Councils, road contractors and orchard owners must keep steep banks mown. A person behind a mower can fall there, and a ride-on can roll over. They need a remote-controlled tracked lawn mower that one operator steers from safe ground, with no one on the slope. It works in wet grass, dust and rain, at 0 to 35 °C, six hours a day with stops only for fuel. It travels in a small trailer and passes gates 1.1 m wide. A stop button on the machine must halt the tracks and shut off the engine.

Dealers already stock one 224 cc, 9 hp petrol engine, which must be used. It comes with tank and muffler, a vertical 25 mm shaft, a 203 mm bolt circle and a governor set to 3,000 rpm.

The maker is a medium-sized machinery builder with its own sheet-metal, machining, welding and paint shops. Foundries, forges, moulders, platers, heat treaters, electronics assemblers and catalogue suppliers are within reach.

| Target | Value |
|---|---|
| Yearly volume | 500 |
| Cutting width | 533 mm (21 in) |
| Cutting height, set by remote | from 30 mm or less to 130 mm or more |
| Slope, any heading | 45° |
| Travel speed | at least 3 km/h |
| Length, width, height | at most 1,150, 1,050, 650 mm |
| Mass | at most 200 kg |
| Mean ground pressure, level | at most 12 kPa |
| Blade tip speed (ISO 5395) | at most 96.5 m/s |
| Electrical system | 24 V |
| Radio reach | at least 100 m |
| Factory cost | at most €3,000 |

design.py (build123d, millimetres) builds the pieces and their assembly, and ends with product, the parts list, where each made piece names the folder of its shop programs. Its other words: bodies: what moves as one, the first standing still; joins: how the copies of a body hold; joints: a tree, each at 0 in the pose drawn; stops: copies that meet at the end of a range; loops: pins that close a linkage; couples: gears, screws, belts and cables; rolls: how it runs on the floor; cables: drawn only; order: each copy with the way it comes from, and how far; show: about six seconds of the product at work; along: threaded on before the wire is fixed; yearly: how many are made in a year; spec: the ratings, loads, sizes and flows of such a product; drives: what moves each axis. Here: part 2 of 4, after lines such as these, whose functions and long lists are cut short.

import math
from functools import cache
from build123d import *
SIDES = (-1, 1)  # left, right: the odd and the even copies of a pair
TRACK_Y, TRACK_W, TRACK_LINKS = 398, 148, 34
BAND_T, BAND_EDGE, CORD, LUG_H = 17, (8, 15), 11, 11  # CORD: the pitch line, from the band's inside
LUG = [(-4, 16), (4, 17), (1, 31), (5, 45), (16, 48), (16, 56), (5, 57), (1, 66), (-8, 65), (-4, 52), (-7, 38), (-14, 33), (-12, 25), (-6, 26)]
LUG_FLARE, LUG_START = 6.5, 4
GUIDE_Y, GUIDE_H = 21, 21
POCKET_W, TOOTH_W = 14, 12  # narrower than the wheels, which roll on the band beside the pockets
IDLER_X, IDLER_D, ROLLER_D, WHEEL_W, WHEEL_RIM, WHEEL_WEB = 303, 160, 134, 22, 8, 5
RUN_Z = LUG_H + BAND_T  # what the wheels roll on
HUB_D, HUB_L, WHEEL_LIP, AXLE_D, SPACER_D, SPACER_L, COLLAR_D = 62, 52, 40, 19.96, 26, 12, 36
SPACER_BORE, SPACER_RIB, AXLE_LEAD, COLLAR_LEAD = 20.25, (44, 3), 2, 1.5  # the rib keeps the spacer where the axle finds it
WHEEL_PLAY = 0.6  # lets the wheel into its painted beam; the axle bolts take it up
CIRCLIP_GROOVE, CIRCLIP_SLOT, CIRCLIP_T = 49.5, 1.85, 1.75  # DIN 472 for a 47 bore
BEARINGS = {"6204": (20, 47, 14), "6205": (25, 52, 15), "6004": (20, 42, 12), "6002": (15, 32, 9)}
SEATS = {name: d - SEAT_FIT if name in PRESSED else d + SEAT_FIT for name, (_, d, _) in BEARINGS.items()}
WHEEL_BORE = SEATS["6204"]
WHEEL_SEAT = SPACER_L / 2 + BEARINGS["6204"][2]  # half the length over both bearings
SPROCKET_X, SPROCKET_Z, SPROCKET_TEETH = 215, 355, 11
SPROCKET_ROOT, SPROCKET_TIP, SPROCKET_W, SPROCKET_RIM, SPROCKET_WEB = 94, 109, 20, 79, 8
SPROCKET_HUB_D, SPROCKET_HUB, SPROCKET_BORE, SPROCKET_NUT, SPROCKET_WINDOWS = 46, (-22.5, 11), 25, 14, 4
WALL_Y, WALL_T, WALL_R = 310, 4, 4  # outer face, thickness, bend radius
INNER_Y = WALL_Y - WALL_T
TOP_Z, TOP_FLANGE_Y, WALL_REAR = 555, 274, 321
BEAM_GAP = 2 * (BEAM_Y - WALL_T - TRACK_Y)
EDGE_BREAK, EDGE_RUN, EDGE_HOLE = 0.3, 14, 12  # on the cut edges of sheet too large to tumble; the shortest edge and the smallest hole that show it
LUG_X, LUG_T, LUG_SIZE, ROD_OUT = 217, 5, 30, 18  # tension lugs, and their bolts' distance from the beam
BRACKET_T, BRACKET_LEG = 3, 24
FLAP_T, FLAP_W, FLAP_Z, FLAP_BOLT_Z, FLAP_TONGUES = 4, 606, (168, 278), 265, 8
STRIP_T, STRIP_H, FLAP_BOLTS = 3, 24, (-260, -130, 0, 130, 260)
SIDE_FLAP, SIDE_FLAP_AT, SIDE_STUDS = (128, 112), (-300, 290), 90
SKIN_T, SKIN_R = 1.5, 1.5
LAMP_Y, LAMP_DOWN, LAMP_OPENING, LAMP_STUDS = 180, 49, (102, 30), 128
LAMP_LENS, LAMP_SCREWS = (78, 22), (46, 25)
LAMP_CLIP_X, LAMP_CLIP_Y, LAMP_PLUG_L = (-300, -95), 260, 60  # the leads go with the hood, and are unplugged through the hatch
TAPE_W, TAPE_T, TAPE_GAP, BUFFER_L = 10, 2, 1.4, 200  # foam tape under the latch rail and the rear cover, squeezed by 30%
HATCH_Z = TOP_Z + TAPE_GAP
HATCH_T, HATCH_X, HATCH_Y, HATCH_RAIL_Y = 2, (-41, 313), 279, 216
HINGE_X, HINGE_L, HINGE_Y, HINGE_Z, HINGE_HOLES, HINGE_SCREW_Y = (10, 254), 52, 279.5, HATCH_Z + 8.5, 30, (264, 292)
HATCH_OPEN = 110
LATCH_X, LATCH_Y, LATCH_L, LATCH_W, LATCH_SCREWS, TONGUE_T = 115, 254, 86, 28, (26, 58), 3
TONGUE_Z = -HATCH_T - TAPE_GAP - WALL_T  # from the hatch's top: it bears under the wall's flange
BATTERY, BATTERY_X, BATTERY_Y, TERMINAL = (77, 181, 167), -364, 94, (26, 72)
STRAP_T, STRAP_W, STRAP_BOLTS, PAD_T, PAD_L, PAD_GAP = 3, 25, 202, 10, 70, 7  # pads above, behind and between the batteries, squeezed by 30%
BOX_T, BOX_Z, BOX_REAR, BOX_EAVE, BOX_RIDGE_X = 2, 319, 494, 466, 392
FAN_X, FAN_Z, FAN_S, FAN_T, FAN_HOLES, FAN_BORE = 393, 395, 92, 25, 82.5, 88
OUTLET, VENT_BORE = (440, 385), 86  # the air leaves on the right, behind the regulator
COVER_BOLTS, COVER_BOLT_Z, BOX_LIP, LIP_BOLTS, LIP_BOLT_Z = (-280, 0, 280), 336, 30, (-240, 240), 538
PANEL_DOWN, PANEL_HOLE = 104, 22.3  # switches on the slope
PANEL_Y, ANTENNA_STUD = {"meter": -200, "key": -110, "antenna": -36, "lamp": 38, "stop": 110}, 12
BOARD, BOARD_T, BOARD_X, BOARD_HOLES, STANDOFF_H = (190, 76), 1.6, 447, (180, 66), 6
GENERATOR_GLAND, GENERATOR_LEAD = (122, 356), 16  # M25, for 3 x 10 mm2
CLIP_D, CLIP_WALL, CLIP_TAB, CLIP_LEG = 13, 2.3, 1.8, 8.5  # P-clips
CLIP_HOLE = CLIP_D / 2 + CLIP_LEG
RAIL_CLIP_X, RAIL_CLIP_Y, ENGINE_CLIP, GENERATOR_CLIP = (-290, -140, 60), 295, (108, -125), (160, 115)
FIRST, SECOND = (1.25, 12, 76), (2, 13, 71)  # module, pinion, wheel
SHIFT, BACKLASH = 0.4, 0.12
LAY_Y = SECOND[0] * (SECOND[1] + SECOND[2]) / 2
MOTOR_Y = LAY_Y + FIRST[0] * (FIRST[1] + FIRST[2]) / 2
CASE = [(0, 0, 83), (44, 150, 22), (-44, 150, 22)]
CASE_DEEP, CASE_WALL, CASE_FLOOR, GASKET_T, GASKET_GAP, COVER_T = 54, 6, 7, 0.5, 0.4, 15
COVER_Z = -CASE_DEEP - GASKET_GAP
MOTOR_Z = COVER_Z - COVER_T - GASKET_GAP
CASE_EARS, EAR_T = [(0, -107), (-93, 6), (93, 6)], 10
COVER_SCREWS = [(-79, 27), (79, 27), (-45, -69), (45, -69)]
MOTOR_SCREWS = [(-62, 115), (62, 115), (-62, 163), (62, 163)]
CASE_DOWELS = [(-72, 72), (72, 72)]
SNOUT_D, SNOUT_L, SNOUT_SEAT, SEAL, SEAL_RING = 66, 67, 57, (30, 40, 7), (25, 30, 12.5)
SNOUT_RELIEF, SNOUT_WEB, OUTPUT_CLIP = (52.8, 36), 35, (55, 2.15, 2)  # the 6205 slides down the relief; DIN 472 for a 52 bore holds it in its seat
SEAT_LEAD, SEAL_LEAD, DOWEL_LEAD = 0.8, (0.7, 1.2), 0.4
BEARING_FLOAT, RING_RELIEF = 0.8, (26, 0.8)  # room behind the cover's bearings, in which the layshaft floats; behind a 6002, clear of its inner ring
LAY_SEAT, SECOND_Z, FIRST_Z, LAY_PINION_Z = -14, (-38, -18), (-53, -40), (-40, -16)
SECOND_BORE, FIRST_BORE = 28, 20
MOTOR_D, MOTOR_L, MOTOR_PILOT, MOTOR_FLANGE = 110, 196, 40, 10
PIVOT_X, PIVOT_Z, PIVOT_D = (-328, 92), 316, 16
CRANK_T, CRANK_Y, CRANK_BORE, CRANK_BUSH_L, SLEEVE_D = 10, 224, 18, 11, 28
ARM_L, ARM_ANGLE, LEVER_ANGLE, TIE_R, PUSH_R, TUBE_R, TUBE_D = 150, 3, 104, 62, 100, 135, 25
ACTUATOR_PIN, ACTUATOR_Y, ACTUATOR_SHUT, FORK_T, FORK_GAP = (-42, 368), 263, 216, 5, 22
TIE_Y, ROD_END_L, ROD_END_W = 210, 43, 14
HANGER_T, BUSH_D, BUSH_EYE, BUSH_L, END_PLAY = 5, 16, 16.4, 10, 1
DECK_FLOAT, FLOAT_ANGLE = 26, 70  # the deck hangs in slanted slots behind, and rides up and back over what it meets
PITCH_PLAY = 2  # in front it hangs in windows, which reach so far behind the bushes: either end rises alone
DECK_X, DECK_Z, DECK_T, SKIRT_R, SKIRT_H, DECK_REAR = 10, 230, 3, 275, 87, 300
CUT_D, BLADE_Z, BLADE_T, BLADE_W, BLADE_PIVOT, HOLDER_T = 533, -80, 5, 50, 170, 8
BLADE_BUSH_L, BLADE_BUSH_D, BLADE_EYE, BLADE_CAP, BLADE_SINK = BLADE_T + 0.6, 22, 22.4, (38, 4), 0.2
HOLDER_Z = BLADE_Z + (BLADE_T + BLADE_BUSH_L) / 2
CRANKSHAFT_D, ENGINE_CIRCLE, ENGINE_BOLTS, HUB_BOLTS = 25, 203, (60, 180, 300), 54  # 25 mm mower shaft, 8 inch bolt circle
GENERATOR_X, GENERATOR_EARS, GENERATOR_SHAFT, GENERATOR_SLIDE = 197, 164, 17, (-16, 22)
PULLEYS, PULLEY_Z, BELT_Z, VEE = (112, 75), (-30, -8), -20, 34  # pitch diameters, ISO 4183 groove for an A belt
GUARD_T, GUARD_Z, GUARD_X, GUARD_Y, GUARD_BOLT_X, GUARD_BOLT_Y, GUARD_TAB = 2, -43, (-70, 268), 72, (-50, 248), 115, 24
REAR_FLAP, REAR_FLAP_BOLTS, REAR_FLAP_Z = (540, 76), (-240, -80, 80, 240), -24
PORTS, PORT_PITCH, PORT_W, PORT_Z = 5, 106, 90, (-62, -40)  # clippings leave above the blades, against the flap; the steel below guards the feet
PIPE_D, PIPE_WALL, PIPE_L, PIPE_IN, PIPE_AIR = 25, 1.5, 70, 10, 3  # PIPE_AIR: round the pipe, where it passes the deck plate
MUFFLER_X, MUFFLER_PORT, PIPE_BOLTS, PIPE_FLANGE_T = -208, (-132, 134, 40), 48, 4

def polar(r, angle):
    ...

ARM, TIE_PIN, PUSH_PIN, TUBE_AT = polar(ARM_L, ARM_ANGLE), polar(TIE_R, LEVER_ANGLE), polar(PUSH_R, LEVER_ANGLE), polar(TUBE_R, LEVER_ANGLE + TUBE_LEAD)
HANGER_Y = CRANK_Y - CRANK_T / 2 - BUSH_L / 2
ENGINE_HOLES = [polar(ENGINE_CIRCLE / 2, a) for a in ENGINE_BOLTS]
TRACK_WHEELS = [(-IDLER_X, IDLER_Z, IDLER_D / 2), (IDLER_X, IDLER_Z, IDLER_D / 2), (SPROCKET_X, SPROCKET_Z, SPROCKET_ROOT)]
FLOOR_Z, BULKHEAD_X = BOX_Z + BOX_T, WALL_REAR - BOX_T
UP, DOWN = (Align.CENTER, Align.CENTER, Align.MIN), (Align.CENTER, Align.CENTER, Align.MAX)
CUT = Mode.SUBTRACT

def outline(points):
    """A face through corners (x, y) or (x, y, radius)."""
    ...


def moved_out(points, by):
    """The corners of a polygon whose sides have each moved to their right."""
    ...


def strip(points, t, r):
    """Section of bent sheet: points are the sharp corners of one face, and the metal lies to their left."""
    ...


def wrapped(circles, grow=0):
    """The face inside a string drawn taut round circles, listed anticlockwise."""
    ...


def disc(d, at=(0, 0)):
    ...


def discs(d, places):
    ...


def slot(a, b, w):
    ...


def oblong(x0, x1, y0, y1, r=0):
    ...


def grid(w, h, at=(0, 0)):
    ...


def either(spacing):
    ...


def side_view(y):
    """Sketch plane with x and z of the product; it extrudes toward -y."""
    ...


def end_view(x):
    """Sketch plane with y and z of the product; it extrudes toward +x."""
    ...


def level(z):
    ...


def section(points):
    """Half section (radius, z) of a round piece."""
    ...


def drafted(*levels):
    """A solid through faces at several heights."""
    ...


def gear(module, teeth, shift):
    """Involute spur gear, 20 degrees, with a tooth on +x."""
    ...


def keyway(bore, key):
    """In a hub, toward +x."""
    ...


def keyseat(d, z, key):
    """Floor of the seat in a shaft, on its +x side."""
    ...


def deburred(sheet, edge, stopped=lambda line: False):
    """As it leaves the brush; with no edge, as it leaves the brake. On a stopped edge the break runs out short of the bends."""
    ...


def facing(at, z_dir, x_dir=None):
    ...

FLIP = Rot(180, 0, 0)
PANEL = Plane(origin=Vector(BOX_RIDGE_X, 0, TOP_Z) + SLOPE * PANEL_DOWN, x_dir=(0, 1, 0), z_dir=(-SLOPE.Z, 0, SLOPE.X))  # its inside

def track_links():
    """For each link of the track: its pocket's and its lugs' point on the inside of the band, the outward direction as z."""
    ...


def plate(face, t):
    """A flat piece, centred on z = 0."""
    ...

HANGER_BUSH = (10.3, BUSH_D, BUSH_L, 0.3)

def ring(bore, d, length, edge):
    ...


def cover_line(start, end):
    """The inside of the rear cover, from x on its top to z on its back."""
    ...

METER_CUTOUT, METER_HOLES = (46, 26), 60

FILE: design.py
def make_rear_cover(edge=EDGE_BREAK):
    """Lid, switch panel and back of the control box; its lip hooks over the bulkhead, where two bolts hold it down on its seal."""
    with BuildPart() as cover:
        extrude(side_view(WALL_Y) * strip(cover_line(BULKHEAD_X + 3, BOX_Z + 4), SKIN_T, SKIN_R), 2 * WALL_Y)
        extrude(side_view(TOP_FLANGE_Y - 4) * strip([(BULKHEAD_X, TOP_Z - 11), (BULKHEAD_X, TOP_Z), (BULKHEAD_X + 5, TOP_Z)], SKIN_T, SKIN_R), 2 * TOP_FLANGE_Y - 8)
        tabs = [outline([(y - 14, LIP_BOLT_Z - 11, 5), (y + 14, LIP_BOLT_Z - 11, 5), (y + 14, TOP_Z - 10), (y - 14, TOP_Z - 10)]) for y in LIP_BOLTS]
        extrude([end_view(BULKHEAD_X) * tab for tab in tabs], -SKIN_T)
        extrude([end_view(BULKHEAD_X) * disc(8, (y, LIP_BOLT_Z)) for y in LIP_BOLTS], -SKIN_T, mode=CUT)
        y, (w, h) = PANEL_Y["meter"], METER_CUTOUT
        holes = discs(PANEL_HOLE, [(PANEL_Y[n], 0) for n in ("key", "lamp", "stop")]) + discs(4.5, [(y + s * METER_HOLES / 2, 0) for s in SIDES])
        extrude([PANEL * f for f in [*holes, disc(ANTENNA_STUD + 0.3, (PANEL_Y["antenna"], 0)), oblong(y - w / 2, y + w / 2, -h / 2, h / 2, 1)]], SKIN_T, mode=CUT)
        extrude([end_view(BOX_REAR) * disc(8, (y, COVER_BOLT_Z)) for y in COVER_BOLTS], SKIN_T, mode=CUT)
    return deburred(cover.part, edge)


def make_cover_seal():
    """Stuck under the cover, across the bulkhead and down both sides"""
    line = cover_line(BULKHEAD_X + 6, BOX_Z + BOX_LIP + 1)
    side = strip(line[::-1], TAPE_T, SKIN_R)
    with BuildPart() as seal:
        for y in (WALL_Y, TAPE_W - WALL_Y):
            extrude(side_view(y) * side, TAPE_W, dir=(0, -1, 0))
        extrude(level(TOP_Z) * oblong(line[0][0], line[0][0] + TAPE_W, -WALL_Y, WALL_Y), -TAPE_T)
    return seal.part


def make_fan_grille():
    half = FAN_S / 2
    slots = [slot((5 * k, -34), (5 * k, 34), 3.2) for k in range(-7, 8)]
    return plate(oblong(-half, half, -half, half, 2).cut(*slots, *discs(4.5, grid(FAN_HOLES, FAN_HOLES))), SKIN_T)


def make_air_filter():
    """Open-cell foam, stuck to the back of a grille; it fills the hole in the box's side"""
    return plate(disc(VENT_BORE), WALL_T)


def flap(width, height, holes, tongues=1, scallop=0, slit=0):
    """Rubber curtain; y = 0 on its bolts."""
    pitch, low = width / tongues, STRIP_H / 2 - height
    hem = []
    for k in range(tongues):
        a, b = k * pitch - width / 2, (k + 1) * pitch - width / 2
        hem += [(a, low + scallop)] + [((a + b) / 2, low - scallop, pitch)] * bool(scallop)
    face = outline([*hem, (width / 2, low + scallop), (width / 2, STRIP_H / 2), (-width / 2, STRIP_H / 2)])
    return plate(face.cut(*discs(7, [(y, 0) for y in holes]), *[slot((0, low - 10), (0, low + slit), 4)] * bool(slit)), FLAP_T)


def make_front_flap():
    return flap(FLAP_W, FLAP_Z[1] - FLAP_Z[0], FLAP_BOLTS, FLAP_TONGUES, scallop=7, slit=50)


def make_rear_flap():
    """Lies on the deck's back, and turns down what leaves by the ports."""
    return flap(*REAR_FLAP, REAR_FLAP_BOLTS)


def make_side_flap():
    half, low = SIDE_FLAP[0] / 2, STRIP_H / 2 - SIDE_FLAP[1]
    return plate(outline([(-half, low, 48), (half, low, 48), (half, STRIP_H / 2), (-half, STRIP_H / 2)]).cut(*discs(7, either(SIDE_STUDS))), FLAP_T)


def clamp_strip(width, holes):
    return plate(oblong(-width / 2, width / 2, -STRIP_H / 2, STRIP_H / 2, 3).cut(*discs(7, [(y, 0) for y in holes])), STRIP_T)


def make_front_strip(edge=EDGE_BREAK):
    return deburred(clamp_strip(FLAP_W - 6, FLAP_BOLTS), edge)


def make_rear_strip(edge=EDGE_BREAK):
    return deburred(clamp_strip(REAR_FLAP[0], REAR_FLAP_BOLTS), edge)


def make_side_strip():
    return clamp_strip(SIDE_FLAP[0] - 8, (-SIDE_STUDS / 2, SIDE_STUDS / 2))


STRAP_TOP, STRAP_LEG = BATTERY[0] + PAD_GAP, (BATTERY[2] + PAD_GAP) / 2


def make_battery_pad():
    return plate(oblong(1 - STRAP_W / 2, STRAP_W / 2 - 1, -PAD_L / 2, PAD_L / 2, 3), PAD_T)


def make_battery_strap():
    """Its feet stand on the tray at z = 0."""
    leg, foot = STRAP_LEG, STRAP_BOLTS / 2 + 9.5
    with BuildPart() as strap:
        extrude(side_view(STRAP_W / 2) * strip([(-foot, 0), (-leg, 0), (-leg, STRAP_TOP), (leg, STRAP_TOP), (leg, 0), (foot, 0)], STRAP_T, STRAP_T), STRAP_W)
        extrude(discs(7, either(STRAP_BOLTS)), STRAP_T, mode=CUT)
    return strap.part


# ---------------------------------------------------------------- Running gear

def wheel_casting(d, stock=0):
    """Half section of a wheel before its bore is cut; stock lies on the faces that are turned."""
    rim, inner, hub = d / 2 + stock, d / 2 - WHEEL_RIM, HUB_D / 2
    face, end, web = WHEEL_W / 2 + stock, HUB_L / 2 + stock, WHEEL_WEB / 2
    edge = [(rim - 0.5, face)] if stock else [(rim, face - 1), (rim - 1, face)]
    half = [*edge, (inner + 0.12 * stock, face), (inner - 1, web, 4), (hub + 1, web, 5), (hub - 0.04 * stock, end), (0, end)]
    return [(p[0], -p[1], *p[2:]) for p in half[::-1]] + [(rim, 0)] * bool(stock) + half


def wheel(d):
    r, lip, groove = WHEEL_BORE / 2, WHEEL_LIP / 2, CIRCLIP_GROOVE / 2
    bore = [(0, -HUB_L / 2), (lip, -HUB_L / 2), (lip, -WHEEL_SEAT), (r, -WHEEL_SEAT), (r, WHEEL_SEAT), (groove, WHEEL_SEAT), (groove, WHEEL_SEAT + CIRCLIP_SLOT),
            (r, WHEEL_SEAT + CIRCLIP_SLOT), (r, HUB_L / 2 - 1), (r + 1, HUB_L / 2), (0, HUB_L / 2)]
    with BuildPart() as part:
        revolve(section(wheel_casting(d)), Axis.Z)
        revolve(section(bore), Axis.Z, mode=CUT)
    return part.part


def make_idler():
    return wheel(IDLER_D)


def make_roller():
    return wheel(ROLLER_D)


AXLE_L, AXLE_THREAD = BEAM_GAP + 2 * WALL_T - 1, 24  # short of the beam's faces, so that the bolts clamp


def blind_hole(d, deep, tap=0, thread=0):
    """Down from z = 0, ending in the drill's point."""
    mouth = [(tap / 2, 0), (tap / 2, -thread), (d / 2, -thread)] if tap else [(d / 2, 0)]
    return Solid.revolve(section([(0, 0), *mouth, (d / 2, -deep), (0, -deep - 0.3 * d)]), 360, Axis.Z)


def make_axle():
    r, half = AXLE_D / 2, AXLE_L / 2
    with BuildPart() as axle:
        revolve(section([(0, -half), (r - AXLE_LEAD, -half), (r, AXLE_LEAD - half), (r, half - AXLE_LEAD), (r - AXLE_LEAD, half), (0, half)]), Axis.Z)
        with Locations(Pos(0, 0, half), FLIP * Pos(0, 0, half)):
            add(blind_hole(8.5, AXLE_THREAD + 3, 10, AXLE_THREAD), mode=CUT)
    return axle.part


def spacer_profile():
    bore, r, rib = SPACER_BORE / 2, SPACER_D / 2, SPACER_RIB[0] / 2
    half = [(bore, 0), (r - 0.5, 0), (r, 0.5), (r, (SPACER_L - SPACER_RIB[1]) / 2), (rib, (SPACER_L - SPACER_RIB[1]) / 2)]
    return half + [(r, SPACER_L - z) for r, z in half[::-1]]


def make_wheel_spacer():
    with BuildPart() as spacer:
        revolve(section(spacer_profile()), Axis.Z)
    return spacer.part


def collar_profile():
    """z = 0 touches the bearing's inner ring; the wide end bridges the beam's slot and keeps dirt from the bearing."""
    bore, small, wide, length = SPACER_BORE / 2, SPACER_D / 2, COLLAR_D / 2, (BEAM_GAP - WHEEL_PLAY) / 2 - WHEEL_SEAT
    return [(bore, 0), (small - 0.5, 0), (small, 0.5), (small, 3), (wide, 3), (wide, length - COLLAR_LEAD), (wide - COLLAR_LEAD, length), (bore, length)]


def make_wheel_collar():
    with BuildPart() as collar:
        revolve(section(collar_profile()), Axis.Z)
    return collar.part


def make_tension_bracket():
    """Lies on the beam under the axle bolt; its leg stands up along z at +x."""
    t, half = BRACKET_T, 16
    with BuildPart() as bracket:
        extrude(side_view(half) * strip([(-16, 0), (BRACKET_LEG + t, 0), (BRACKET_LEG + t, LUG_SIZE)], t, t), 2 * half)
        fillet(bracket.edges().filter_by(Axis.Z).group_by(Axis.X)[0] + bracket.edges().filter_by(Axis.X).group_by(Axis.Z)[-1], 5)
        extrude(disc(11), t, mode=CUT)
        extrude(end_view(BRACKET_LEG) * disc(11, (0, ROD_OUT)), t, mode=CUT)
    return bracket.part


def sprocket_casting(stock=0):
    """Parted at z = 0, with draft to both sides; stock lies on the hub's ends."""
    face, web, hub = SPROCKET_W / 2, SPROCKET_WEB / 2, SPROCKET_HUB_D / 2
    low, high = SPROCKET_HUB[0] - stock, SPROCKET_HUB[1] + stock
    body = [(0, low), (hub + 1 + (low + web) / 20, low), (hub + 1, -web, 3), (SPROCKET_RIM - 2, -web, 3), (SPROCKET_RIM, -face, 2), (SPROCKET_ROOT - 0.3, -face), (SPROCKET_ROOT, 0),
            (SPROCKET_ROOT - 0.3, face), (SPROCKET_RIM, face, 2), (SPROCKET_RIM - 2, web, 3), (hub + 1, web, 1.5), (hub + 1 - (high - web) / 20, high), (0, high)]
    tooth = [(SPROCKET_ROOT - 7, -16.5), (SPROCKET_TIP, -7), (SPROCKET_TIP, 7), (SPROCKET_ROOT - 7, 16.5)]
    window = [(27, 0), (62, -33), (75, 0), (62, 33)]
    rounded = lambda points, by, radii: outline([(*p, r + by * bool(r)) for p, r in zip(moved_out(points, by), radii)])
    with BuildPart() as casting:
        revolve(section(body), Axis.Z)
        teeth = Solid.make_loft([(level(z) * rounded(tooth, by, (0, 3, 3, 0))).outer_wire() for z, by in ((-TOOTH_W / 2, -0.2), (0, 0), (TOOTH_W / 2, -0.2))], ruled=True)
        with PolarLocations(0, SPROCKET_TEETH):
            add(teeth)
        opening = Solid.make_loft([(level(z) * rounded(window, by, (12, 9, 50, 9))).outer_wire() for z, by in ((-face, 0.4), (0, 0), (face, 0.4))], ruled=True)
        with PolarLocations(0, SPROCKET_WINDOWS, start_angle=12):
            add(opening, mode=CUT)
    return casting.part


def make_sprocket():
    low, high = SPROCKET_HUB
    with BuildPart() as sprocket:
        add(sprocket_casting())
        revolve(section([(0, low), (SPROCKET_BORE / 2 + 0.5, low), (SPROCKET_BORE / 2, low + 0.5), (SPROCKET_BORE / 2, high), (0, high)]), Axis.Z, mode=CUT)
        extrude(level(low) * keyway(SPROCKET_BORE, "sprocket"), high - low, mode=CUT)
    return sprocket.part


def make_track():
    """Rubber track as it lies on its wheels, seen from the left."""
    half, rib = TRACK_W / 2, BAND_T + 2
    across = [(0, GUIDE_Y + 12), (BAND_EDGE[0], half), (BAND_EDGE[1], half), (BAND_T, half - 8), (BAND_T, 9), (rib, 6)]
    place = lambda p: facing((p.X, p.Y, 0), (*polar(1, p.Z), 0), (*polar(1, p.Z - 90), 0))
    lug = drafted((BAND_T - 4, outline(moved_out(LUG, LUG_FLARE))), (BAND_T + LUG_H, outline(LUG)))
    guide = drafted((1.5, oblong(-12, 12, GUIDE_Y - 8, GUIDE_Y + 8)), (-GUIDE_H, oblong(-6, 6, GUIDE_Y - 6, GUIDE_Y + 1)))
    pocket = drafted((-4, oblong(-20, 20, -POCKET_W / 2, POCKET_W / 2)), (BAND_T - 1, oblong(-9.5, 9.5, -POCKET_W / 2, POCKET_W / 2)))
    with BuildPart() as track:
        profile = outline([*across, *[(r, -w) for r, w in across[::-1]]])
        sweep(Plane((0, RUN_Z, 0), x_dir=(0, -1, 0), z_dir=(1, 0, 0)) * profile, wrapped(TRACK_WHEELS).outer_wire())
        blocks = [place(p) * Rot(0, 0, turn) * solid for _, p in track_links() for solid in (lug, guide) for turn in (0, 180)]
        add([b.split(Plane.ZX) if b.bounding_box().min.Y < -0.01 else b for b in blocks], clean=False)  # the ground flattens what it meets
        add([place(p) * pocket for p, _ in track_links()], clean=False, mode=CUT)
    return track.part


# ---------------------------------------------------------------- Track gearbox: two spur stages in grease, 34.6 to 1

CASE_BOSSES = COVER_SCREWS + MOTOR_SCREWS + CASE_DOWELS
CASE_THREAD, DOWEL_DEEP, DOWEL_HOLES = 20, 10, (5.98, 6.03)
OUTPUT_BEARING_Z, INNER_BEARING_Z = SNOUT_SEAT - BEARINGS["6205"][2], COVER_Z - BEARINGS["6004"][2]
SNOUT_FOOT, COVER_SEATS = -CASE_FLOOR - 4, {name: (y, BEARINGS[name][2] + BEARING_FLOAT) for name, y in (("6004", 0), ("6002", LAY_Y))}  # y, depth
SPROCKET_SEAT = TRACK_Y - INNER_Y
SPROCKET_KEY_Z = SPROCKET_SEAT - 8


def case_casting(stock=0):
    """Parted at the outside of its floor; stock lies on the floor, the rim, the pilot and the snout's end."""
    rim, snout = -CASE_DEEP - stock, SNOUT_D / 2
    pilot = [(snout + 2 * stock + 1, 0), (snout + 2 * stock + 1, stock), (snout + stock + 1, stock, 2)] if stock else [(snout, 0), (snout, 6)]
    haunch, within = drafted((-EAR_T - 4, wrapped(CASE, -0.5)), (-EAR_T, wrapped(CASE, 3.5))), drafted((rim, wrapped(CASE, -3)), (0, wrapped(CASE, -3)))
    foot = Solid.make_cone(8, 12, 4, level(-CASE_FLOOR - 4))
    with BuildPart() as case:
        add(drafted((rim, wrapped(CASE, -stock / 45)), (0, wrapped(CASE, 1.2))))
        for x, y in CASE_EARS:
            add(drafted((-EAR_T, slot((0.7 * x, 0.7 * y), (x, y), 20)), (0, slot((0.7 * x, 0.7 * y), (x, y), 20.6))))
            add(drafted((-EAR_T - 6, slot((0.7 * x, 0.7 * y), (x, y), 19.64)), (-EAR_T, slot((0.7 * x, 0.7 * y), (x, y), 20))) & haunch)
        add(drafted((rim, wrapped(CASE, -CASE_WALL + stock / 45)), (-CASE_FLOOR - 3, wrapped(CASE, -CASE_WALL - 1)), (-CASE_FLOOR, wrapped(CASE, -CASE_WALL - 4))), mode=CUT)
        with Locations(*CASE_BOSSES):
            revolve_at = section([(0, rim), (8 - stock / 45, rim), (9.2, 0), (0, 0)])
            add(Solid.revolve(revolve_at, 360, Axis.Z))
        add([Pos(*p) * foot & within for p in CASE_BOSSES])
        if stock:
            extrude(case.faces().sort_by(Axis.Z)[-1], stock)
        revolve(section([(0, SNOUT_FOOT), (snout - 1, SNOUT_FOOT), (snout + 3, -CASE_FLOOR), (snout + 3, 0), *pilot, (snout - 1, 7), (snout - 2.2, SNOUT_L + stock), (0, SNOUT_L + stock)]), Axis.Z)
        with Locations((0, LAY_Y)):
            add(Solid.revolve(section([(0, LAY_SEAT), (21, LAY_SEAT), (21.3, -CASE_FLOOR - 3), (24, -CASE_FLOOR), (0, -CASE_FLOOR)]), 360, Axis.Z))
    return case.part


def led_hole(d, deep, lead):
    """Down from z = 0, flat at the bottom, with a chamfer at its mouth."""
    return Solid.revolve(section([(0, 0), (d / 2 + lead, 0), (d / 2, -lead), (d / 2, -deep), (0, -deep)]), 360, Axis.Z)

def snout_bore():
    """From inside: relief, circlip groove, seat of the 6205, web, seat of the seal."""
    relief, seat, groove, web, seal = SNOUT_RELIEF[0] / 2, SEATS["6205"] / 2, OUTPUT_CLIP[0] / 2, SNOUT_WEB / 2, SEAL[1] / 2
    clip_z, seal_z = OUTPUT_BEARING_Z - OUTPUT_CLIP[1], SNOUT_L - SEAL[2]
    return [(0, SNOUT_FOOT), (relief + SEAT_LEAD, SNOUT_FOOT), (relief, SNOUT_FOOT + SEAT_LEAD), (relief, SNOUT_RELIEF[1]), (seat, SNOUT_RELIEF[1]), (seat, clip_z), (groove, clip_z),
            (groove, OUTPUT_BEARING_Z), (seat, OUTPUT_BEARING_Z), (seat, SNOUT_SEAT), (seat - 3, SNOUT_SEAT), (seat - 3, SNOUT_SEAT + 0.5), (web, SNOUT_SEAT + 0.5), (web, seal_z),
            (seal, seal_z), (seal, SNOUT_L - SEAL_LEAD[1]), (seal + SEAL_LEAD[0], SNOUT_L), (0, SNOUT_L)]


def make_gear_case():
    lay_w = BEARINGS["6002"][2]
    with BuildPart() as case:
        add(case_casting())
        revolve(section(snout_bore()), Axis.Z, mode=CUT)
        add([Pos(0, LAY_Y, LAY_SEAT) * FLIP * hole for hole in (led_hole(SEATS["6002"], lay_w, SEAT_LEAD), led_hole(RING_RELIEF[0], lay_w + RING_RELIEF[1], SEAT_LEAD))], mode=CUT)
        add([Pos(*p, -CASE_DEEP) * FLIP * blind_hole(5, CASE_THREAD + 3, 6, CASE_THREAD) for p in COVER_SCREWS + MOTOR_SCREWS], mode=CUT)
        add([Pos(*p, -CASE_DEEP) * FLIP * hole for p in CASE_DOWELS for hole in (blind_hole(DOWEL_HOLES[0], DOWEL_DEEP + 2), led_hole(DOWEL_HOLES[0], 1, DOWEL_LEAD))], mode=CUT)
        extrude(discs(9, CASE_EARS), -EAR_T, mode=CUT)
    return case.part


def cover_outline():
    """Notched for the key of the case's bolts."""
    return wrapped([(0, 0, 91), (54, 155, 19), (-54, 155, 19)]).cut(*discs(15, CASE_EARS[1:]))


def make_gear_cover():
    """z = 0 is its inner face. It slides over both bearings and both dowels."""
    with BuildPart() as cover:
        extrude(cover_outline(), -COVER_T)
        add([Pos(0, y) * led_hole(SEATS[name], deep, SEAT_LEAD) for name, (y, deep) in COVER_SEATS.items()], mode=CUT)
        extrude(disc(RING_RELIEF[0], (0, LAY_Y)), -COVER_SEATS["6002"][1] - RING_RELIEF[1], mode=CUT)
        add([Pos(*p) * led_hole(DOWEL_HOLES[1], COVER_T, DOWEL_LEAD) for p in CASE_DOWELS], mode=CUT)
        add(Pos(0, MOTOR_Y, -COVER_T) * FLIP * led_hole(MOTOR_PILOT, COVER_T, SEAT_LEAD), mode=CUT)
        extrude(discs(6.6, COVER_SCREWS + MOTOR_SCREWS), -COVER_T, mode=CUT)
    return cover.part


def make_case_gasket():
    with BuildPart() as gasket:
        with BuildSketch():
            add(cover_outline())
            add(wrapped(CASE, -CASE_WALL), mode=CUT)
            add(discs(15, CASE_BOSSES))
            add(discs(6.6, CASE_BOSSES), mode=CUT)
        extrude(amount=GASKET_T / 2, both=True)
    return gasket.part


def motor_flange():
    return wrapped([(*p, 8) for p in sorted(motor_screws(), key=lambda p: math.atan2(p[1], p[0]))])


def motor_screws():
    return [(x, y - MOTOR_Y) for x, y in MOTOR_SCREWS]


def make_motor_gasket():
    return plate(motor_flange().cut(disc(MOTOR_PILOT + 1), *discs(6.6, motor_screws())), GASKET_T)


def output_shaft_profile():
    """6004 journal, wheel seat, collar, 6205 journal, seat of seal ring and sprocket, thread. The nut, at 70 N m, clamps sprocket, ring and bearing to the collar."""
    start, wheel_seat, end = INNER_BEARING_Z, SECOND_BORE / 2 + 0.015, SPROCKET_SEAT + SPROCKET_HUB[1] + 19
    seat, nut = SPROCKET_BORE / 2 - 0.01, SPROCKET_SEAT + SPROCKET_HUB[1] - 4
    return [(0, start), (9.3, start), (10.005, start + 0.7), (10.005, COVER_Z), (12.5, COVER_Z), (12.5, SECOND_Z[0] - 3), (wheel_seat, SECOND_Z[0] - 1), (wheel_seat, SECOND_Z[1]),
            (16, SECOND_Z[1]), (16, OUTPUT_BEARING_Z), (12.505, OUTPUT_BEARING_Z), (12.505, SNOUT_SEAT - 1), (seat, SNOUT_SEAT), (seat, nut - 0.5), (seat - 0.5, nut), (SPROCKET_NUT / 2, nut), (SPROCKET_NUT / 2, end - 1.3), (SPROCKET_NUT / 2 - 1.3, end), (0, end)]


def make_output_shaft():
    with BuildPart() as shaft:
        revolve(section(output_shaft_profile()), Axis.Z)
        extrude(keyseat(SECOND_BORE, sum(SECOND_Z) / 2, "second"), 10, mode=CUT)
        extrude(keyseat(SPROCKET_BORE, SPROCKET_KEY_Z, "sprocket"), 10, mode=CUT)
    return shaft.part


def gear_tip(stage, member):
    return stage[0] * (stage[member] / 2 + 1 + SHIFT * (1 if member == 1 else -1))


def layshaft_profile():
    w, seat, tip = BEARINGS["6002"][2], FIRST_BORE / 2 + 0.015, gear_tip(SECOND, 1)
    start, end = COVER_Z - w, LAY_SEAT + w
    return [(0, start), (7, start), (7.505, start + 0.5), (7.505, COVER_Z), (seat - 0.5, COVER_Z), (seat, COVER_Z + 1), (seat, LAY_PINION_Z[0]), (tip, LAY_PINION_Z[0]),
            (tip, LAY_PINION_Z[1]), (10, LAY_PINION_Z[1]), (10, LAY_SEAT), (7.505, LAY_SEAT), (7.505, end - 0.5), (7, end), (0, end)]


def make_layshaft():
    with BuildPart() as shaft:
        revolve(section(layshaft_profile()), Axis.Z)
        extrude(level(LAY_PINION_Z[0]) * disc(60), LAY_PINION_Z[1] - LAY_PINION_Z[0], mode=CUT)
        extrude(level(LAY_PINION_Z[0]) * gear(SECOND[0], SECOND[1], SHIFT), LAY_PINION_Z[1] - LAY_PINION_Z[0])
        extrude(keyseat(FIRST_BORE, sum(FIRST_Z) / 2 - 0.5, "first"), 10, mode=CUT)
    return shaft.part


SECOND_HOLES, FIRST_HOLES = (25, 48, 10), (18, 29, 7)  # lightening holes: diameter, radius, count


def lightening(holes):
    return [polar(holes[1], 360 * (k + 0.5) / holes[2]) for k in range(holes[2])]


def gear_wheel(stage, span, bore, key, holes):
    width = span[1] - span[0]
    with BuildPart() as wheel_:
        extrude(gear(stage[0], stage[2], -SHIFT), width)
        revolve(section([(0, 0), (bore / 2, 0), (bore / 2, width - 0.8), (bore / 2 + 0.8, width), (0, width)]), Axis.Z, mode=CUT)
        extrude([keyway(bore, key), *discs(holes[0], lightening(holes))], width, mode=CUT)
    return wheel_.part


def make_output_gear():
    return gear_wheel(SECOND, SECOND_Z, SECOND_BORE, "second", SECOND_HOLES)


def make_lay_gear():
    return gear_wheel(FIRST, FIRST_Z, FIRST_BORE, "first", FIRST_HOLES)


# ---------------------------------------------------------------- Deck lift

def bell_crank(top, top_r, holes):
    """Seen from the left, about its pivot, with the deck up."""
    with BuildPart() as crank:
        with BuildSketch() as flat:
            add([wrapped([(0, 0, 20), (*ARM, 14)]), wrapped([(0, 0, 20), (*top, top_r)])])
            fillet(flat.vertices().sort_by_distance((20, 25, 0))[0], 20)
            add([disc(CRANK_BORE), *discs(10, [ARM, TIE_PIN]), *holes], mode=CUT)  # bush seat H7, two M10
        extrude(amount=CRANK_T / 2, both=True)
    return crank.part


def make_front_crank():
    return bell_crank(TUBE_AT, 23, [disc(10.3, PUSH_PIN), disc(TUBE_D + 0.3, TUBE_AT)])


def make_rear_crank():
    return bell_crank(TIE_PIN, 14, [])


def make_fork_cheek():
    return plate(wrapped([(*PUSH_PIN, 13), (*TUBE_AT, 19)]).cut(disc(10.3, PUSH_PIN), disc(TUBE_D + 0.3, TUBE_AT)), FORK_T)


TUBE_L, TUBE_WALL = 2 * (ACTUATOR_Y + FORK_GAP / 2 + FORK_T + 6), 3


def make_cross_tube():
    return plate(disc(TUBE_D).cut(disc(TUBE_D - 2 * TUBE_WALL)), TUBE_L)


PIN_R, PIN_DIMPLE = PIVOT_D / 2 - 0.03, (15, 1.5)
BUSH_END_Y = CRANK_Y + CRANK_T / 2 - CRANK_BUSH_L
PIVOT_GRIP = WALL_Y - BUSH_END_Y + 3 + END_PLAY  # wall, sleeve, bush, washer and play


def pivot_pin_profile():
    """z = 0 under the head; the groove takes a DIN 6799 clip."""
    r, groove = PIN_R, -PIVOT_GRIP
    return [(0, groove - 5), (r - 1, groove - 5), (r, groove - 4), (r, groove - 1.5), (6, groove - 1.5), (6, groove), (r, groove), (r, 0), (15, 0), (15, 2.5), (14, 3.5),
            (11, 3.5), (11, 8), (10, 9), (0, 9)]


def make_pivot_pin():
    with BuildPart() as pin:
        revolve(section(pivot_pin_profile()), Axis.Z)
        add(Pos(0, 0, 9) * blind_hole(*PIN_DIMPLE), mode=CUT)
    return pin.part


TIE_THREAD, TIE_IN = 30, 17
TIE_L = PIVOT_X[1] - PIVOT_X[0] - 2 * (ROD_END_L - TIE_IN)


def make_tie_rod():
    return plate(disc(10), TIE_L)  # M10 at both ends


def make_hanger_bush():
    """Clamped by its bolt; the hanger swings on it."""
    return ring(*HANGER_BUSH)


def blade_bush_profile():
    """z = 0 lies on the holder. The blade swings on the barrel and lies on the cap, in which the screw's head is sunk."""
    bore, barrel, cap, shoulder, sink = 5.15, BLADE_BUSH_D / 2, BLADE_CAP[0] / 2, -BLADE_BUSH_L, 11.2 + BLADE_SINK
    foot = shoulder - BLADE_CAP[1]
    return [(bore, foot + sink - bore), (sink, foot), (cap - 1.5, foot), (cap, foot + 1.5), (cap, shoulder), (barrel, shoulder), (barrel, -0.5), (barrel - 0.5, 0), (bore, 0)]


def make_blade_bush():
    with BuildPart() as bush:
        revolve(section(blade_bush_profile()), Axis.Z)
    return bush.part


# ---------------------------------------------------------------- Deck and cutter

HANGER_H = PIVOT_Z + ARM[1] - DECK_Z
DECK_HALF, DECK_END = SKIRT_R + DECK_T + 4, DECK_REAR - 2 * DECK_T - 2
HANGER_FOOT, REAR_HANGER_FOOT, GENERATOR_CLIP_HOLE = 26, 45, GENERATOR_LEAD / 2 + CLIP_LEG


def guard_bolts():
    return [(x, s * GUARD_BOLT_Y) for x in GUARD_BOLT_X for s in SIDES]


def deck_clip_holes():
    return [(ENGINE_CLIP[0] - CLIP_HOLE, ENGINE_CLIP[1]), (GENERATOR_CLIP[0] + GENERATOR_CLIP_HOLE, GENERATOR_CLIP[1])]


def make_deck_plate(edge=EDGE_BREAK):
    """Its back is bent down to the skirt's edge, below the blades, and welded to the skirt's ends."""
    t, (near, far), back = DECK_T, [GENERATOR_X + d for d in GENERATOR_SLIDE], SKIRT_R - 0.3
    ear = PIVOT_X[0] + ARM[0] - DECK_X - HANGER_FOOT + 10  # under the front hangers
    front = wrapped([(0, 0, DECK_HALF), (ear, HANGER_Y, 20), (0, 0, DECK_HALF), (ear, -HANGER_Y, 20)])
    with BuildPart() as deck:
        extrude(front.intersect(oblong(-2 * DECK_HALF, 0, -DECK_HALF, DECK_HALF))[0], -t)
        extrude(oblong(0, DECK_END, -DECK_HALF, DECK_HALF), -t)
        extrude(side_view(back) * strip([(DECK_REAR, -t - SKIRT_H), (DECK_REAR, 0), (DECK_END - 1, 0)], t, t), 2 * back)
        slots = [slot((near, s * GENERATOR_EARS / 2), (far, s * GENERATOR_EARS / 2), 9) for s in SIDES]
        extrude([disc(60.5), slot((near, 0), (far, 0), 40.5), *slots, *discs(9, ENGINE_HOLES), *discs(7, guard_bolts()), *discs(5.5, deck_clip_holes())], -t, mode=CUT)
        extrude(disc(PIPE_D + 2 * PIPE_AIR, MUFFLER_PORT[:2]), -t, mode=CUT)
        ports = [Pos(PORT_PITCH * (k - (PORTS - 1) / 2), 0) * oblong(-PORT_W / 2, PORT_W / 2, *PORT_Z, 5) for k in range(PORTS)]
        extrude([end_view(DECK_REAR) * f for f in ports + discs(7, [(y, REAR_FLAP_Z) for y in REAR_FLAP_BOLTS])], -t, mode=CUT)
    return deburred(deck.part, edge)


def make_deck_skirt():
    """Rolled round the front of the cutter; the deck plate closes it behind."""
    r, end = SKIRT_R, DECK_REAR
    with BuildPart() as skirt:
        band = outline([(end, r), (-r, r, r), (-r, -r, r), (end, -r), (end, -r - DECK_T), (-r - DECK_T, -r - DECK_T, r + DECK_T), (-r - DECK_T, r + DECK_T, r + DECK_T), (end, r + DECK_T)])
        extrude(level(-DECK_T) * band, -SKIRT_H)
    return deburred(skirt.part, EDGE_BREAK)


def hanger(foot, opening):
    """About its bush, with the deck hanging."""
    face = outline([(-foot, -HANGER_H), (foot, -HANGER_H), (17, 18, 15), (-HANGER_FOOT, 18, 22)])
    return plate(face.cut(opening), HANGER_T)


def make_deck_hanger():
    """The rear pair: their slots place the deck fore and aft, and their long feet spread a knock on the skirt."""
    return hanger(REAR_HANGER_FOOT, slot((0, 0), polar(-DECK_FLOAT, FLOAT_ANGLE), BUSH_EYE))


def make_front_hanger():
    """Its window spans the rear slot's whole travel, along and up."""
    (ahead, below), r = polar(-DECK_FLOAT, FLOAT_ANGLE), BUSH_EYE / 2
    return hanger(HANGER_FOOT, oblong(ahead - r, PITCH_PLAY + r, below - r, r, r))


def make_belt_guard():
    """A tray, closed all round against the deck plate, with room for the generator's whole slide."""
    t, (front, rear), rim, tab_z = GUARD_T, GUARD_X, -DECK_T - 0.3, -DECK_T - GUARD_T
    bend, inside, above = 2 * t, GUARD_Y - t - 0.5, GUARD_Z + 2 * t + 1
    with BuildPart() as guard:
        extrude(end_view(front + bend) * strip([(-GUARD_Y, rim), (-GUARD_Y, GUARD_Z), (GUARD_Y, GUARD_Z), (GUARD_Y, rim)], t, t), rear - front - 2 * bend)
        extrude(side_view(GUARD_Y - bend) * strip([(front, rim), (front, GUARD_Z), (rear, GUARD_Z), (rear, rim)], t, t), 2 * (GUARD_Y - bend))
        extrude([side_view(y) * oblong(front, rear, above, rim) for y in (GUARD_Y, t - GUARD_Y)], t)
        extrude([end_view(x) * oblong(-inside, inside, above, rim) for x in (front, rear - t)], t)
        reliefs = [oblong(x - GUARD_TAB / 2 - t, x + GUARD_TAB / 2 + t, tab_z - t - 1, 0) for x in GUARD_BOLT_X]
        extrude([side_view(GUARD_Y) * f for f in reliefs], 2 * GUARD_Y, mode=CUT)
        tab = strip([(GUARD_Y, tab_z - t - 2), (GUARD_Y, tab_z), (GUARD_BOLT_Y + 11, tab_z)], t, t)
        extrude([end_view(x - GUARD_TAB / 2) * f for x in GUARD_BOLT_X for f in (tab, -tab.mirror(Plane.YZ))], GUARD_TAB, dir=(1, 0, 0))
        extrude(level(GUARD_Z) * disc(46), t, mode=CUT)
        extrude([level(tab_z) * f for f in discs(7, guard_bolts())], t, mode=CUT)
    return guard.part


def make_tailpipe():
    """The muffler's underside is z = 0. It leads the exhaust under the deck plate, where the cutter's draught thins it and carries it aft to the ports."""
    with BuildPart() as pipe:
        extrude(level(PIPE_IN) * disc(PIPE_D).cut(disc(PIPE_D - 2 * PIPE_WALL)), -PIPE_L)
    return pipe.part


def pipe_bolts():
    return [(MUFFLER_PORT[0] + dx, MUFFLER_PORT[1]) for dx, _ in either(PIPE_BOLTS)]


def make_tailpipe_flange():
    (left, right), boss = either(PIPE_BOLTS), (0, 0, PIPE_D / 2 + 5)
    return plate(wrapped([(*left, 8), boss, (*right, 8), boss]).cut(disc(PIPE_D + 0.3), *discs(6.6, [left, right])), PIPE_FLANGE_T)


def pulley_profile(pitch, bore):
    """ISO 4183 groove, section A."""
    low, high, rim, deep = *PULLEY_Z, pitch / 2 + 3.3, 12
    narrow = 6.5 - deep * math.tan(math.radians(VEE / 2))
    return [(bore / 2, low), (rim - 0.5, low), (rim, low + 0.5), (rim, BELT_Z - 6.5), (rim - deep, BELT_Z - narrow), (rim - deep, BELT_Z + narrow), (rim, BELT_Z + 6.5),
            (rim, high - 0.5), (rim - 0.5, high), (bore / 2 + 0.5, high), (bore / 2, high - 0.5)]


def pulley(pitch, bore, key):
    with BuildPart() as part:
        revolve(section(pulley_profile(pitch, bore)), Axis.Z)
        extrude(level(PULLEY_Z[0]) * keyway(bore, key), PULLEY_Z[1] - PULLEY_Z[0], mode=CUT)
    return part.part


def make_engine_pulley():
    return pulley(PULLEYS[0], CRANKSHAFT_D, "cutter")


def make_generator_pulley():
    return pulley(PULLEYS[1], GENERATOR_SHAFT, "generator")


HUB_Z, HUB_FLANGE = HOLDER_Z + HOLDER_T, 10


def cutter_hub_profile():
    r, top = CRANKSHAFT_D / 2, PULLEY_Z[0]
    return [(r, HUB_Z), (36, HUB_Z), (36.5, HUB_Z + 0.5), (36.5, HUB_Z + HUB_FLANGE - 0.5), (36, HUB_Z + HUB_FLANGE), (21, HUB_Z + HUB_FLANGE), (20, HUB_Z + HUB_FLANGE + 1),
            (20, top - 0.5), (19.5, top), (r + 0.5, top), (r, top - 0.5)]


def hub_bolts():
    return [(0, s * HUB_BOLTS / 2) for s in SIDES]


def make_cutter_hub():
    with BuildPart() as hub:
        revolve(section(cutter_hub_profile()), Axis.Z)
        extrude([level(HUB_Z) * f for f in [keyway(CRANKSHAFT_D, "cutter")]], PULLEY_Z[0] - HUB_Z, mode=CUT)
        extrude([level(HUB_Z) * f for f in discs(8, hub_bolts())], HUB_FLANGE, mode=CUT)  # M8
    return hub.part


def make_blade_holder(edge=EDGE_BREAK):
    """The blade bolts are screwed through it and locked by nuts."""
    ends = [(s * BLADE_PIVOT, 0) for s in SIDES]
    face = wrapped([(*ends[0], 24), (0, 0, 42), (*ends[1], 24), (0, 0, 42)])
    return deburred(plate(face.cut(disc(10.5), *discs(8.4, hub_bolts()), *discs(10, ends)), HOLDER_T), edge)


BLADE_REACH, BLADE_EDGE, BLADE_BEVEL, BLADE_LAND = CUT_D / 2 - BLADE_PIVOT, 30, 25, 0.4


def blade_outline():
    half = BLADE_W / 2
    return outline([(-half, -half, half), (2 * BLADE_REACH, -half), (2 * BLADE_REACH, half), (-half, half, half)]).intersect(disc(2 * BLADE_REACH))[0]


def make_blade():
    """About its pivot, underside at z = 0; the leading edge is at -y."""
    half, run = BLADE_W / 2, (BLADE_T - BLADE_LAND) / math.tan(math.radians(BLADE_BEVEL))
    with BuildPart() as blade:
        extrude(blade_outline().cut(disc(BLADE_EYE)), BLADE_T, dir=(0, 0, 1))
        extrude(end_view(BLADE_EDGE) * outline([(-half, BLADE_LAND), (run - half, BLADE_T), (-half, BLADE_T)]), BLADE_REACH, mode=CUT)
    return blade.part


def make_control_board():
    """x along its length."""
    with BuildPart() as board:
        extrude(oblong(-BOARD[0] / 2, BOARD[0] / 2, -BOARD[1] / 2, BOARD[1] / 2).cut(*discs(3.2, board_screws())), BOARD_T)
    return board.part


def board_screws():
    return grid(*BOARD_HOLES) + [(0, s * BOARD_HOLES[1] / 2) for s in SIDES]


# ---------------------------------------------------------------- Bought units

def round_piece(points):
    with BuildPart() as part:
        revolve(section(points), Axis.Z)
    return part.part


MOTOR_CORE, MOTOR_BRAKE = (-112, -36), (-178, -146)


def make_motor_housing():
    """The flange's face is z = 0, the finned body lies toward -z."""
    r, fins = MOTOR_D / 2, (-128, -18)
    with BuildPart() as housing:
        revolve(section([(0, 4), (MOTOR_PILOT / 2 - 0.6, 4), (MOTOR_PILOT / 2 - 0.02, 3.4), (MOTOR_PILOT / 2 - 0.02, 0), (r, 0), (r, fins[1]), (r - 6, fins[1]), (r - 6, fins[0]), (r, fins[0]), (r, fins[0] - 12),
                         (r - 2, fins[0] - 13), (r - 3, -MOTOR_L, 14), (0, -MOTOR_L)]), Axis.Z)
        extrude(motor_flange(), -MOTOR_FLANGE)
        extrude([level(fins[0]) * Rot(0, 0, 12 * k + 6) * oblong(r - 8, r - 0.5, -1.8, 1.8) for k in range(30)], fins[1] - fins[0])
        extrude(level(-150) * oblong(-17, 17, r - 12, r + 9, 4), 32)  # terminal box
        revolve(section([(0, 4), (12.6, 4), (12.6, -14), (46, -14), (46, -130), (7.6, -130), (7.6, -142), (46, -142), (46, -186, 6), (0, -186)]), Axis.Z, mode=CUT)
        extrude(discs(6.6, motor_screws()), -MOTOR_FLANGE, mode=CUT)
    return housing.part


def make_motor_stator():
    a, b = MOTOR_CORE
    return round_piece([(25.5, a), (29, a), (29, a - 14, 5), (43, a - 14, 5), (43, a), (46, a), (46, b), (43, b), (43, b + 14, 5), (29, b + 14, 5), (29, b), (25.5, b)])


def make_motor_brake():
    return round_piece([(7.6, MOTOR_BRAKE[0]), (42, MOTOR_BRAKE[0]), (42, -142), (30, -142), (30, MOTOR_BRAKE[1]), (7.6, MOTOR_BRAKE[1])])


def make_motor_rotor():
    """With the first pinion cut on its shaft."""
    a, b = MOTOR_CORE
    teeth = FIRST_Z[0] - 1 - MOTOR_Z
    with BuildPart() as rotor:
        revolve(section([(0, -176), (7.5, -176), (7.5, -129.8), (12, -129.8), (12, a), (25, a), (25, b), (16, b), (16, -14.2), (12.5, -14.2), (12.5, 3), (6.3, 3), (6.3, teeth), (0, teeth)]), Axis.Z)
        extrude(level(teeth) * gear(FIRST[0], FIRST[1], SHIFT), FIRST_Z[1] - FIRST_Z[0] + 2)
    return rotor.part


def make_shaft_seal():
    """As fitted; its air side is z = 0."""
    r, outer, w = SEAL[0] / 2, SEAL[1] / 2, SEAL[2]
    return round_piece([(outer - 0.5, 0), (outer, 0.7), (outer, w - 0.7), (outer - 0.5, w), (outer - 1.5, w), (outer - 1.5, 2), (r + 2, 2), (r + 2.2, w - 0.4), (r + 1.4, w - 0.4), (r, 5), (r + 1.2, 2), (r + 1.3, 0)])


ACTUATOR_GEAR, ACTUATOR_MOTOR = (20, 50), 38


def make_actuator_housing():
    """The rear pin lies along y, the rod points to +z and the motor lies at +x."""
    (low, high), top = ACTUATOR_GEAR, ACTUATOR_SHUT - 34
    with BuildPart() as housing:
        extrude(level(low) * slot((0, 0), (ACTUATOR_MOTOR, 0), 44), high - low)
        fillet(housing.edges().group_by(Axis.Z)[0] + housing.edges().group_by(Axis.Z)[-1], 2.5)
        extrude(side_view(10) * outline([(-10, -10, 10), (10, -10, 10), (10, low), (-10, low)]).cut(disc(10.2)), 20)
        revolve(section([(0, high), (16.5, high), (16.5, top - 14), (18, top - 14), (18, top), (0, top)]), Axis.Z)
        extrude(level(high) * disc(36, (ACTUATOR_MOTOR, 0)), 72)
        extrude(level(high - 2) * disc(20.2), top, mode=CUT)
    return housing.part


def make_actuator_rod():
    """About its eye."""
    with BuildPart() as rod:
        revolve(section([(0, ACTUATOR_GEAR[1] - ACTUATOR_SHUT), (10, ACTUATOR_GEAR[1] - ACTUATOR_SHUT), (10, 9), (8, 11), (0, 11)]), Axis.Z)
        extrude(side_view(10) * disc(10.2), 20, mode=CUT)
    return rod.part


def make_crankcase():
    """Sump, crankcase, finned cylinder, valve cover and starter motor; the mounting face is z = 0"""
    with BuildPart() as case:
        revolve(section([(0, -5), (30, -5), (30, 0), (113, 0), (113, 16), (92, 18), (86, 60), (90, 62), (90, 68), (84, 70), (80, 158), (0, 158)]), Axis.Z)
        extrude(end_view(-70) * disc(84, (0, 104)), -118)
        extrude([end_view(-92 - 10 * k) * oblong(-56, 56, 52, 156, 12) for k in range(10)], -3.5)
        extrude(end_view(-186) * oblong(-44, 44, 60, 148, 18), -36)
        extrude(level(62) * slot((40, 60), (62, 100), 58), 90)
        extrude(level(20) * slot((50, -56), (72, -98), 22), 132)
        extrude(level(22) * disc(136), 122, mode=CUT)
        extrude(level(-5) * disc(32.2), 170, mode=CUT)
        add([Pos(*p) * FLIP * Solid.make_cylinder(4, 16, Plane((0, 0, -16))) for p in ENGINE_HOLES], mode=CUT)
    return case.part


def make_crankshaft():
    """With its webs and the fan flywheel."""
    r, end = CRANKSHAFT_D / 2 - 0.015, HUB_Z + 5
    with BuildPart() as shaft:
        revolve(section([(0, end), (r - 1, end), (r, end + 1), (r, PULLEY_Z[1]), (16, PULLEY_Z[1]), (16, 22.2), (24, 22.2), (24, 72), (52, 72), (52, 88), (16, 88), (16, 120), (52, 120), (52, 136),
                         (24, 136), (24, 143.8), (16, 143.8), (16, 166), (88, 166), (88, 200), (30, 204), (30, 216), (0, 216)]), Axis.Z)
        extrude(keyseat(CRANKSHAFT_D, PULLEY_Z[0] - 2, "cutter"), 10, mode=CUT)
        extrude(level(end) * disc(10), 24, mode=CUT)
    return shaft.part


SHROUD = [(0, 0, 112), (-168, 42, 32), (-168, -42, 32)]


def make_engine_shroud():
    """Blower housing with the air cleaner on the left."""
    with BuildPart() as shroud:
        add(drafted((158, wrapped(SHROUD)), (214, wrapped(SHROUD, -3)), (230, wrapped(SHROUD, -16))))
        add(drafted((96, oblong(-196, -84, -176, -92, 22)), (196, oblong(-198, -82, -178, -66, 22)), (210, oblong(-186, -94, -166, -66, 14))))
        extrude(level(163) * disc(190), 60, mode=CUT)
        extrude(level(158) * disc(120), 80, mode=CUT)
    return shroud.part


def make_recoil_starter():
    """Slotted cover with the pull handle."""
    with BuildPart() as starter:
        revolve(section([(80, 230), (84, 230), (66, 262), (60, 292, 8), (0, 296), (0, 293), (57, 289, 5), (63, 261)]), Axis.Z)
        extrude([level(280) * Rot(0, 0, 60 * k) * oblong(20 + 7 * j, 24 + 7 * j, -8 - 3.7 * j, 8 + 3.7 * j) for k in range(6) for j in range(4)], 20, mode=CUT)
        extrude([level(238) * Rot(0, 0, 15 * k) * oblong(60, 100, -6, 6) for k in range(6, 26)], 20, mode=CUT)
        grip = outline([(61, -9), (92, -12, 8), (102, -44, 5), (118, -44, 5), (118, 44, 5), (102, 44, 5), (92, 12, 8), (61, 9)])
        extrude(level(272) * Rot(0, 0, 46) * grip, 18)
    return starter.part


def make_fuel_tank():
    """2 litres, wrapped round the back of the blower housing."""
    with BuildPart() as tank:
        extrude(level(154) * oblong(34, 158, -148, 148, 40), 100)
        fillet(tank.edges().group_by(Axis.Z)[-1], 12)
        extrude(level(150) * wrapped(SHROUD, 0.1), 110, mode=CUT)
        add(Pos(122, -60) * Solid.revolve(section([(0, 252), (22, 252), (22, 260), (29, 260), (28, 278, 4), (0, 280)]), 360, Axis.Z))
    return tank.part


def make_muffler():
    """In its slotted heat shield; the outlet is in its underside, at the end away from the batteries."""
    x, y, z = MUFFLER_PORT
    with BuildPart() as muffler:
        extrude(end_view(MUFFLER_X) * oblong(92, 176, z, 146, 22), 118)
        fillet(muffler.edges().group_by(Axis.X)[0] + muffler.edges().group_by(Axis.X)[-1], 8)
        extrude([end_view(-196 + 12 * k) * oblong(172, 180, 66, 120) for k in range(8)], 5, mode=CUT)
        extrude(side_view(94) * oblong(-185.5, -142, 86, 122, 6), 38)
        extrude([level(z) * f for f in [disc(PIPE_D + 0.3, (x, y)), *discs(6, pipe_bolts())]], PIPE_IN + 2, mode=CUT)
    return muffler.part


def make_generator_housing():
    with BuildPart() as housing:
        revolve(section([(0, -3), (20, -3), (20, 0), (64, 0), (64, 30), (61, 30), (61, 62), (64, 62), (64, 92), (62, 92), (60, 112, 10), (0, 112)]), Axis.Z)
        extrude(wrapped([(0, -GENERATOR_EARS / 2, 12), (0, 0, 56), (0, GENERATOR_EARS / 2, 12), (0, 0, 56)]), 10)
        extrude([level(108) * Rot(0, 0, 20 * k) * slot((24, 0), (46, 0), 4) for k in range(18)], 5, mode=CUT)
        revolve(section([(0, -3), (12.1, -3), (12.1, 16), (42.5, 16), (42.5, 84), (8.6, 84), (8.6, 98), (0, 98)]), Axis.Z, mode=CUT)
        extrude(discs(8.5, [(0, s * GENERATOR_EARS / 2) for s in SIDES]), 10, mode=CUT)
    return housing.part


def make_generator_rotor():
    r, end = GENERATOR_SHAFT / 2 - 0.015, PULLEY_Z[0] + 1
    with BuildPart() as rotor:
        revolve(section([(0, end), (r - 0.5, end), (r, end + 0.5), (r, PULLEY_Z[1]), (12, PULLEY_Z[1]), (12, 16.2), (18, 16.2), (18, 24), (42, 24), (42, 76), (14, 76), (14, 83.8), (8.5, 83.8), (8.5, 96), (0, 96)]), Axis.Z)
        extrude(keyseat(GENERATOR_SHAFT, sum(PULLEY_Z) / 2 + 1, "generator"), 10, mode=CUT)
        extrude(level(end) * disc(8), 18, mode=CUT)
    return rotor.part


def make_belt():
    """A section, 13 x 8, as it lies in the grooves, its pitch line 3.3 under the top; cogs left off"""
    r, low = PULLEYS[0] / 2, 6.5 - 8 * math.tan(math.radians(VEE / 2))
    with BuildPart() as belt:
        profile = outline([(3.3, -6.5), (3.3, 6.5), (-4.7, low), (-4.7, -low)])
        sweep(Plane((-r, 0, 0), x_dir=(-1, 0, 0), z_dir=(0, 1, 0)) * profile, wrapped([(0, 0, r), (GENERATOR_X, 0, PULLEYS[1] / 2)]).outer_wire())
    return belt.part


def lens_outline():
    w, h = LAMP_LENS
    return oblong(-w / 2, w / 2, -h / 2, h / 2, 6)


def make_lamp_housing():
    """The nose's inside is z = 0; three LED cups look out through the opening."""
    w, h = LAMP_OPENING
    with BuildPart() as lamp:
        extrude(oblong(-w / 2 - 3, w / 2 + 3, -h / 2 - 3, h / 2 + 3, 6), -28)
        extrude(slot((-LAMP_STUDS / 2, 0), (LAMP_STUDS / 2, 0), 16), -3)
        extrude(oblong(-w / 2, w / 2, -h / 2, h / 2, 5), -4, mode=CUT)
        extrude([lens_outline(), *discs(2.5, grid(*LAMP_SCREWS))], -14, mode=CUT)
        extrude(discs(7, [(s * LAMP_STUDS / 2, 0) for s in SIDES]), -3, mode=CUT)
        extrude([level(-28) * oblong(8 * k - 2, 8 * k + 2, -h, h) for k in range(-5, 6)], 8, mode=CUT)
    return lamp.part


def make_lamp_reflector():
    with BuildPart() as reflector:
        extrude(level(-14) * lens_outline(), 8)
        with Locations(*[(24 * k, 0, -6) for k in (-1, 0, 1)]):
            Cone(3, 10.2, 7, align=DOWN, mode=CUT)
    return reflector.part


def make_lamp_lens():
    """Four screws hold it by its lugs."""
    with BuildPart() as lens:
        extrude(level(-6) * lens_outline(), 5)
        fillet(lens.edges().group_by(Axis.Z)[-1], 2)
        extrude([level(-4) * f for f in discs(4.8, grid(*LAMP_SCREWS))], 2)
        extrude([level(-2) * f for f in discs(5, grid(*LAMP_SCREWS))], 2, mode=CUT)
        extrude(discs(2.5, grid(*LAMP_SCREWS)), -4, mode=CUT)
    return lens.part


def make_lamp_screw():
    return socket_screw(2.5, 8, [*shank(2.5, 8), (2.3, 0), (2.3, 2), (1.8, 2.5)], 2, 2.5)


def make_lamp_plug():
    """Both halves, mated"""
    r, half = CLIP_D / 2, LAMP_PLUG_L / 2
    return round_piece([(0, -half), (3.5, -half), (r, 8 - half), (r, 9), (r + 1, 9), (r + 1, 18), (r, 18), (r, half - 8), (3.5, half), (0, half)])

def hinge_leaf(fixed):
    """Die-cast stop hinge about x: the fixed leaf lies toward -y, the other on the hatch. A heel stops it when open."""
    r, knuckle, seat = 5.5, HINGE_L / 5, (TOP_Z if fixed else HATCH_Z + HATCH_T) - HINGE_Z
    way, top = -1 if fixed else 1, -2
    mine = [k for k in range(5) if k % 2 != fixed]
    with BuildPart() as leaf:
        extrude(end_view(-HINGE_L / 2) * outline([(way * 6, seat), (way * 22.5, seat), (way * 22.5, top, 1.5), (way * 6, top)]), HINGE_L)
        for k in mine:
            start = end_view(-HINGE_L / 2 + k * knuckle + 0.1)
            extrude([start * disc(2 * r), start * oblong(0, way * 7, -r, top)], knuckle - 0.2)
        extrude(end_view(-HINGE_L / 2 + 0.1) * disc(5 if fixed else 5.1), HINGE_L - 0.2, mode=Mode.ADD if fixed else CUT)
        if fixed:
            edge = Vector(*polar(1, HATCH_OPEN)) * 6 + Vector(*polar(1, HATCH_OPEN + 90)) * top
            heel = [tuple(edge + Vector(*polar(d, HATCH_OPEN)))[:2] for d in (0.3, 2)]
            extrude(end_view(-knuckle / 2 + 0.1) * outline([(0, 3), *heel, (-4, 3)]), knuckle - 0.2)
        with Locations(*[(s * HINGE_HOLES / 2, HINGE_Y - HINGE_SCREW_Y[fixed], top) for s in SIDES]):
            Cone(2.75, 5.6, 2.85, align=DOWN, mode=CUT)
            Cylinder(2.75, 20, align=DOWN, mode=CUT)
    return leaf.part


def make_hinge_fixed_leaf():
    return hinge_leaf(True)


def make_hinge_moving_leaf():
    return hinge_leaf(False)


def make_latch_body():
    """On the hatch at z = 0, about its spindle."""
    with BuildPart() as body:
        extrude(oblong(-15, LATCH_L - 15, -LATCH_W / 2, LATCH_W / 2, 3), 5)
        extrude(disc(12.5), TONGUE_Z + 0.2)
        extrude(level(-10) * disc(9.1), 20, mode=CUT)
        extrude(discs(4, [(d, 0) for d in LATCH_SCREWS]), 4.6, mode=CUT)
    return body.part
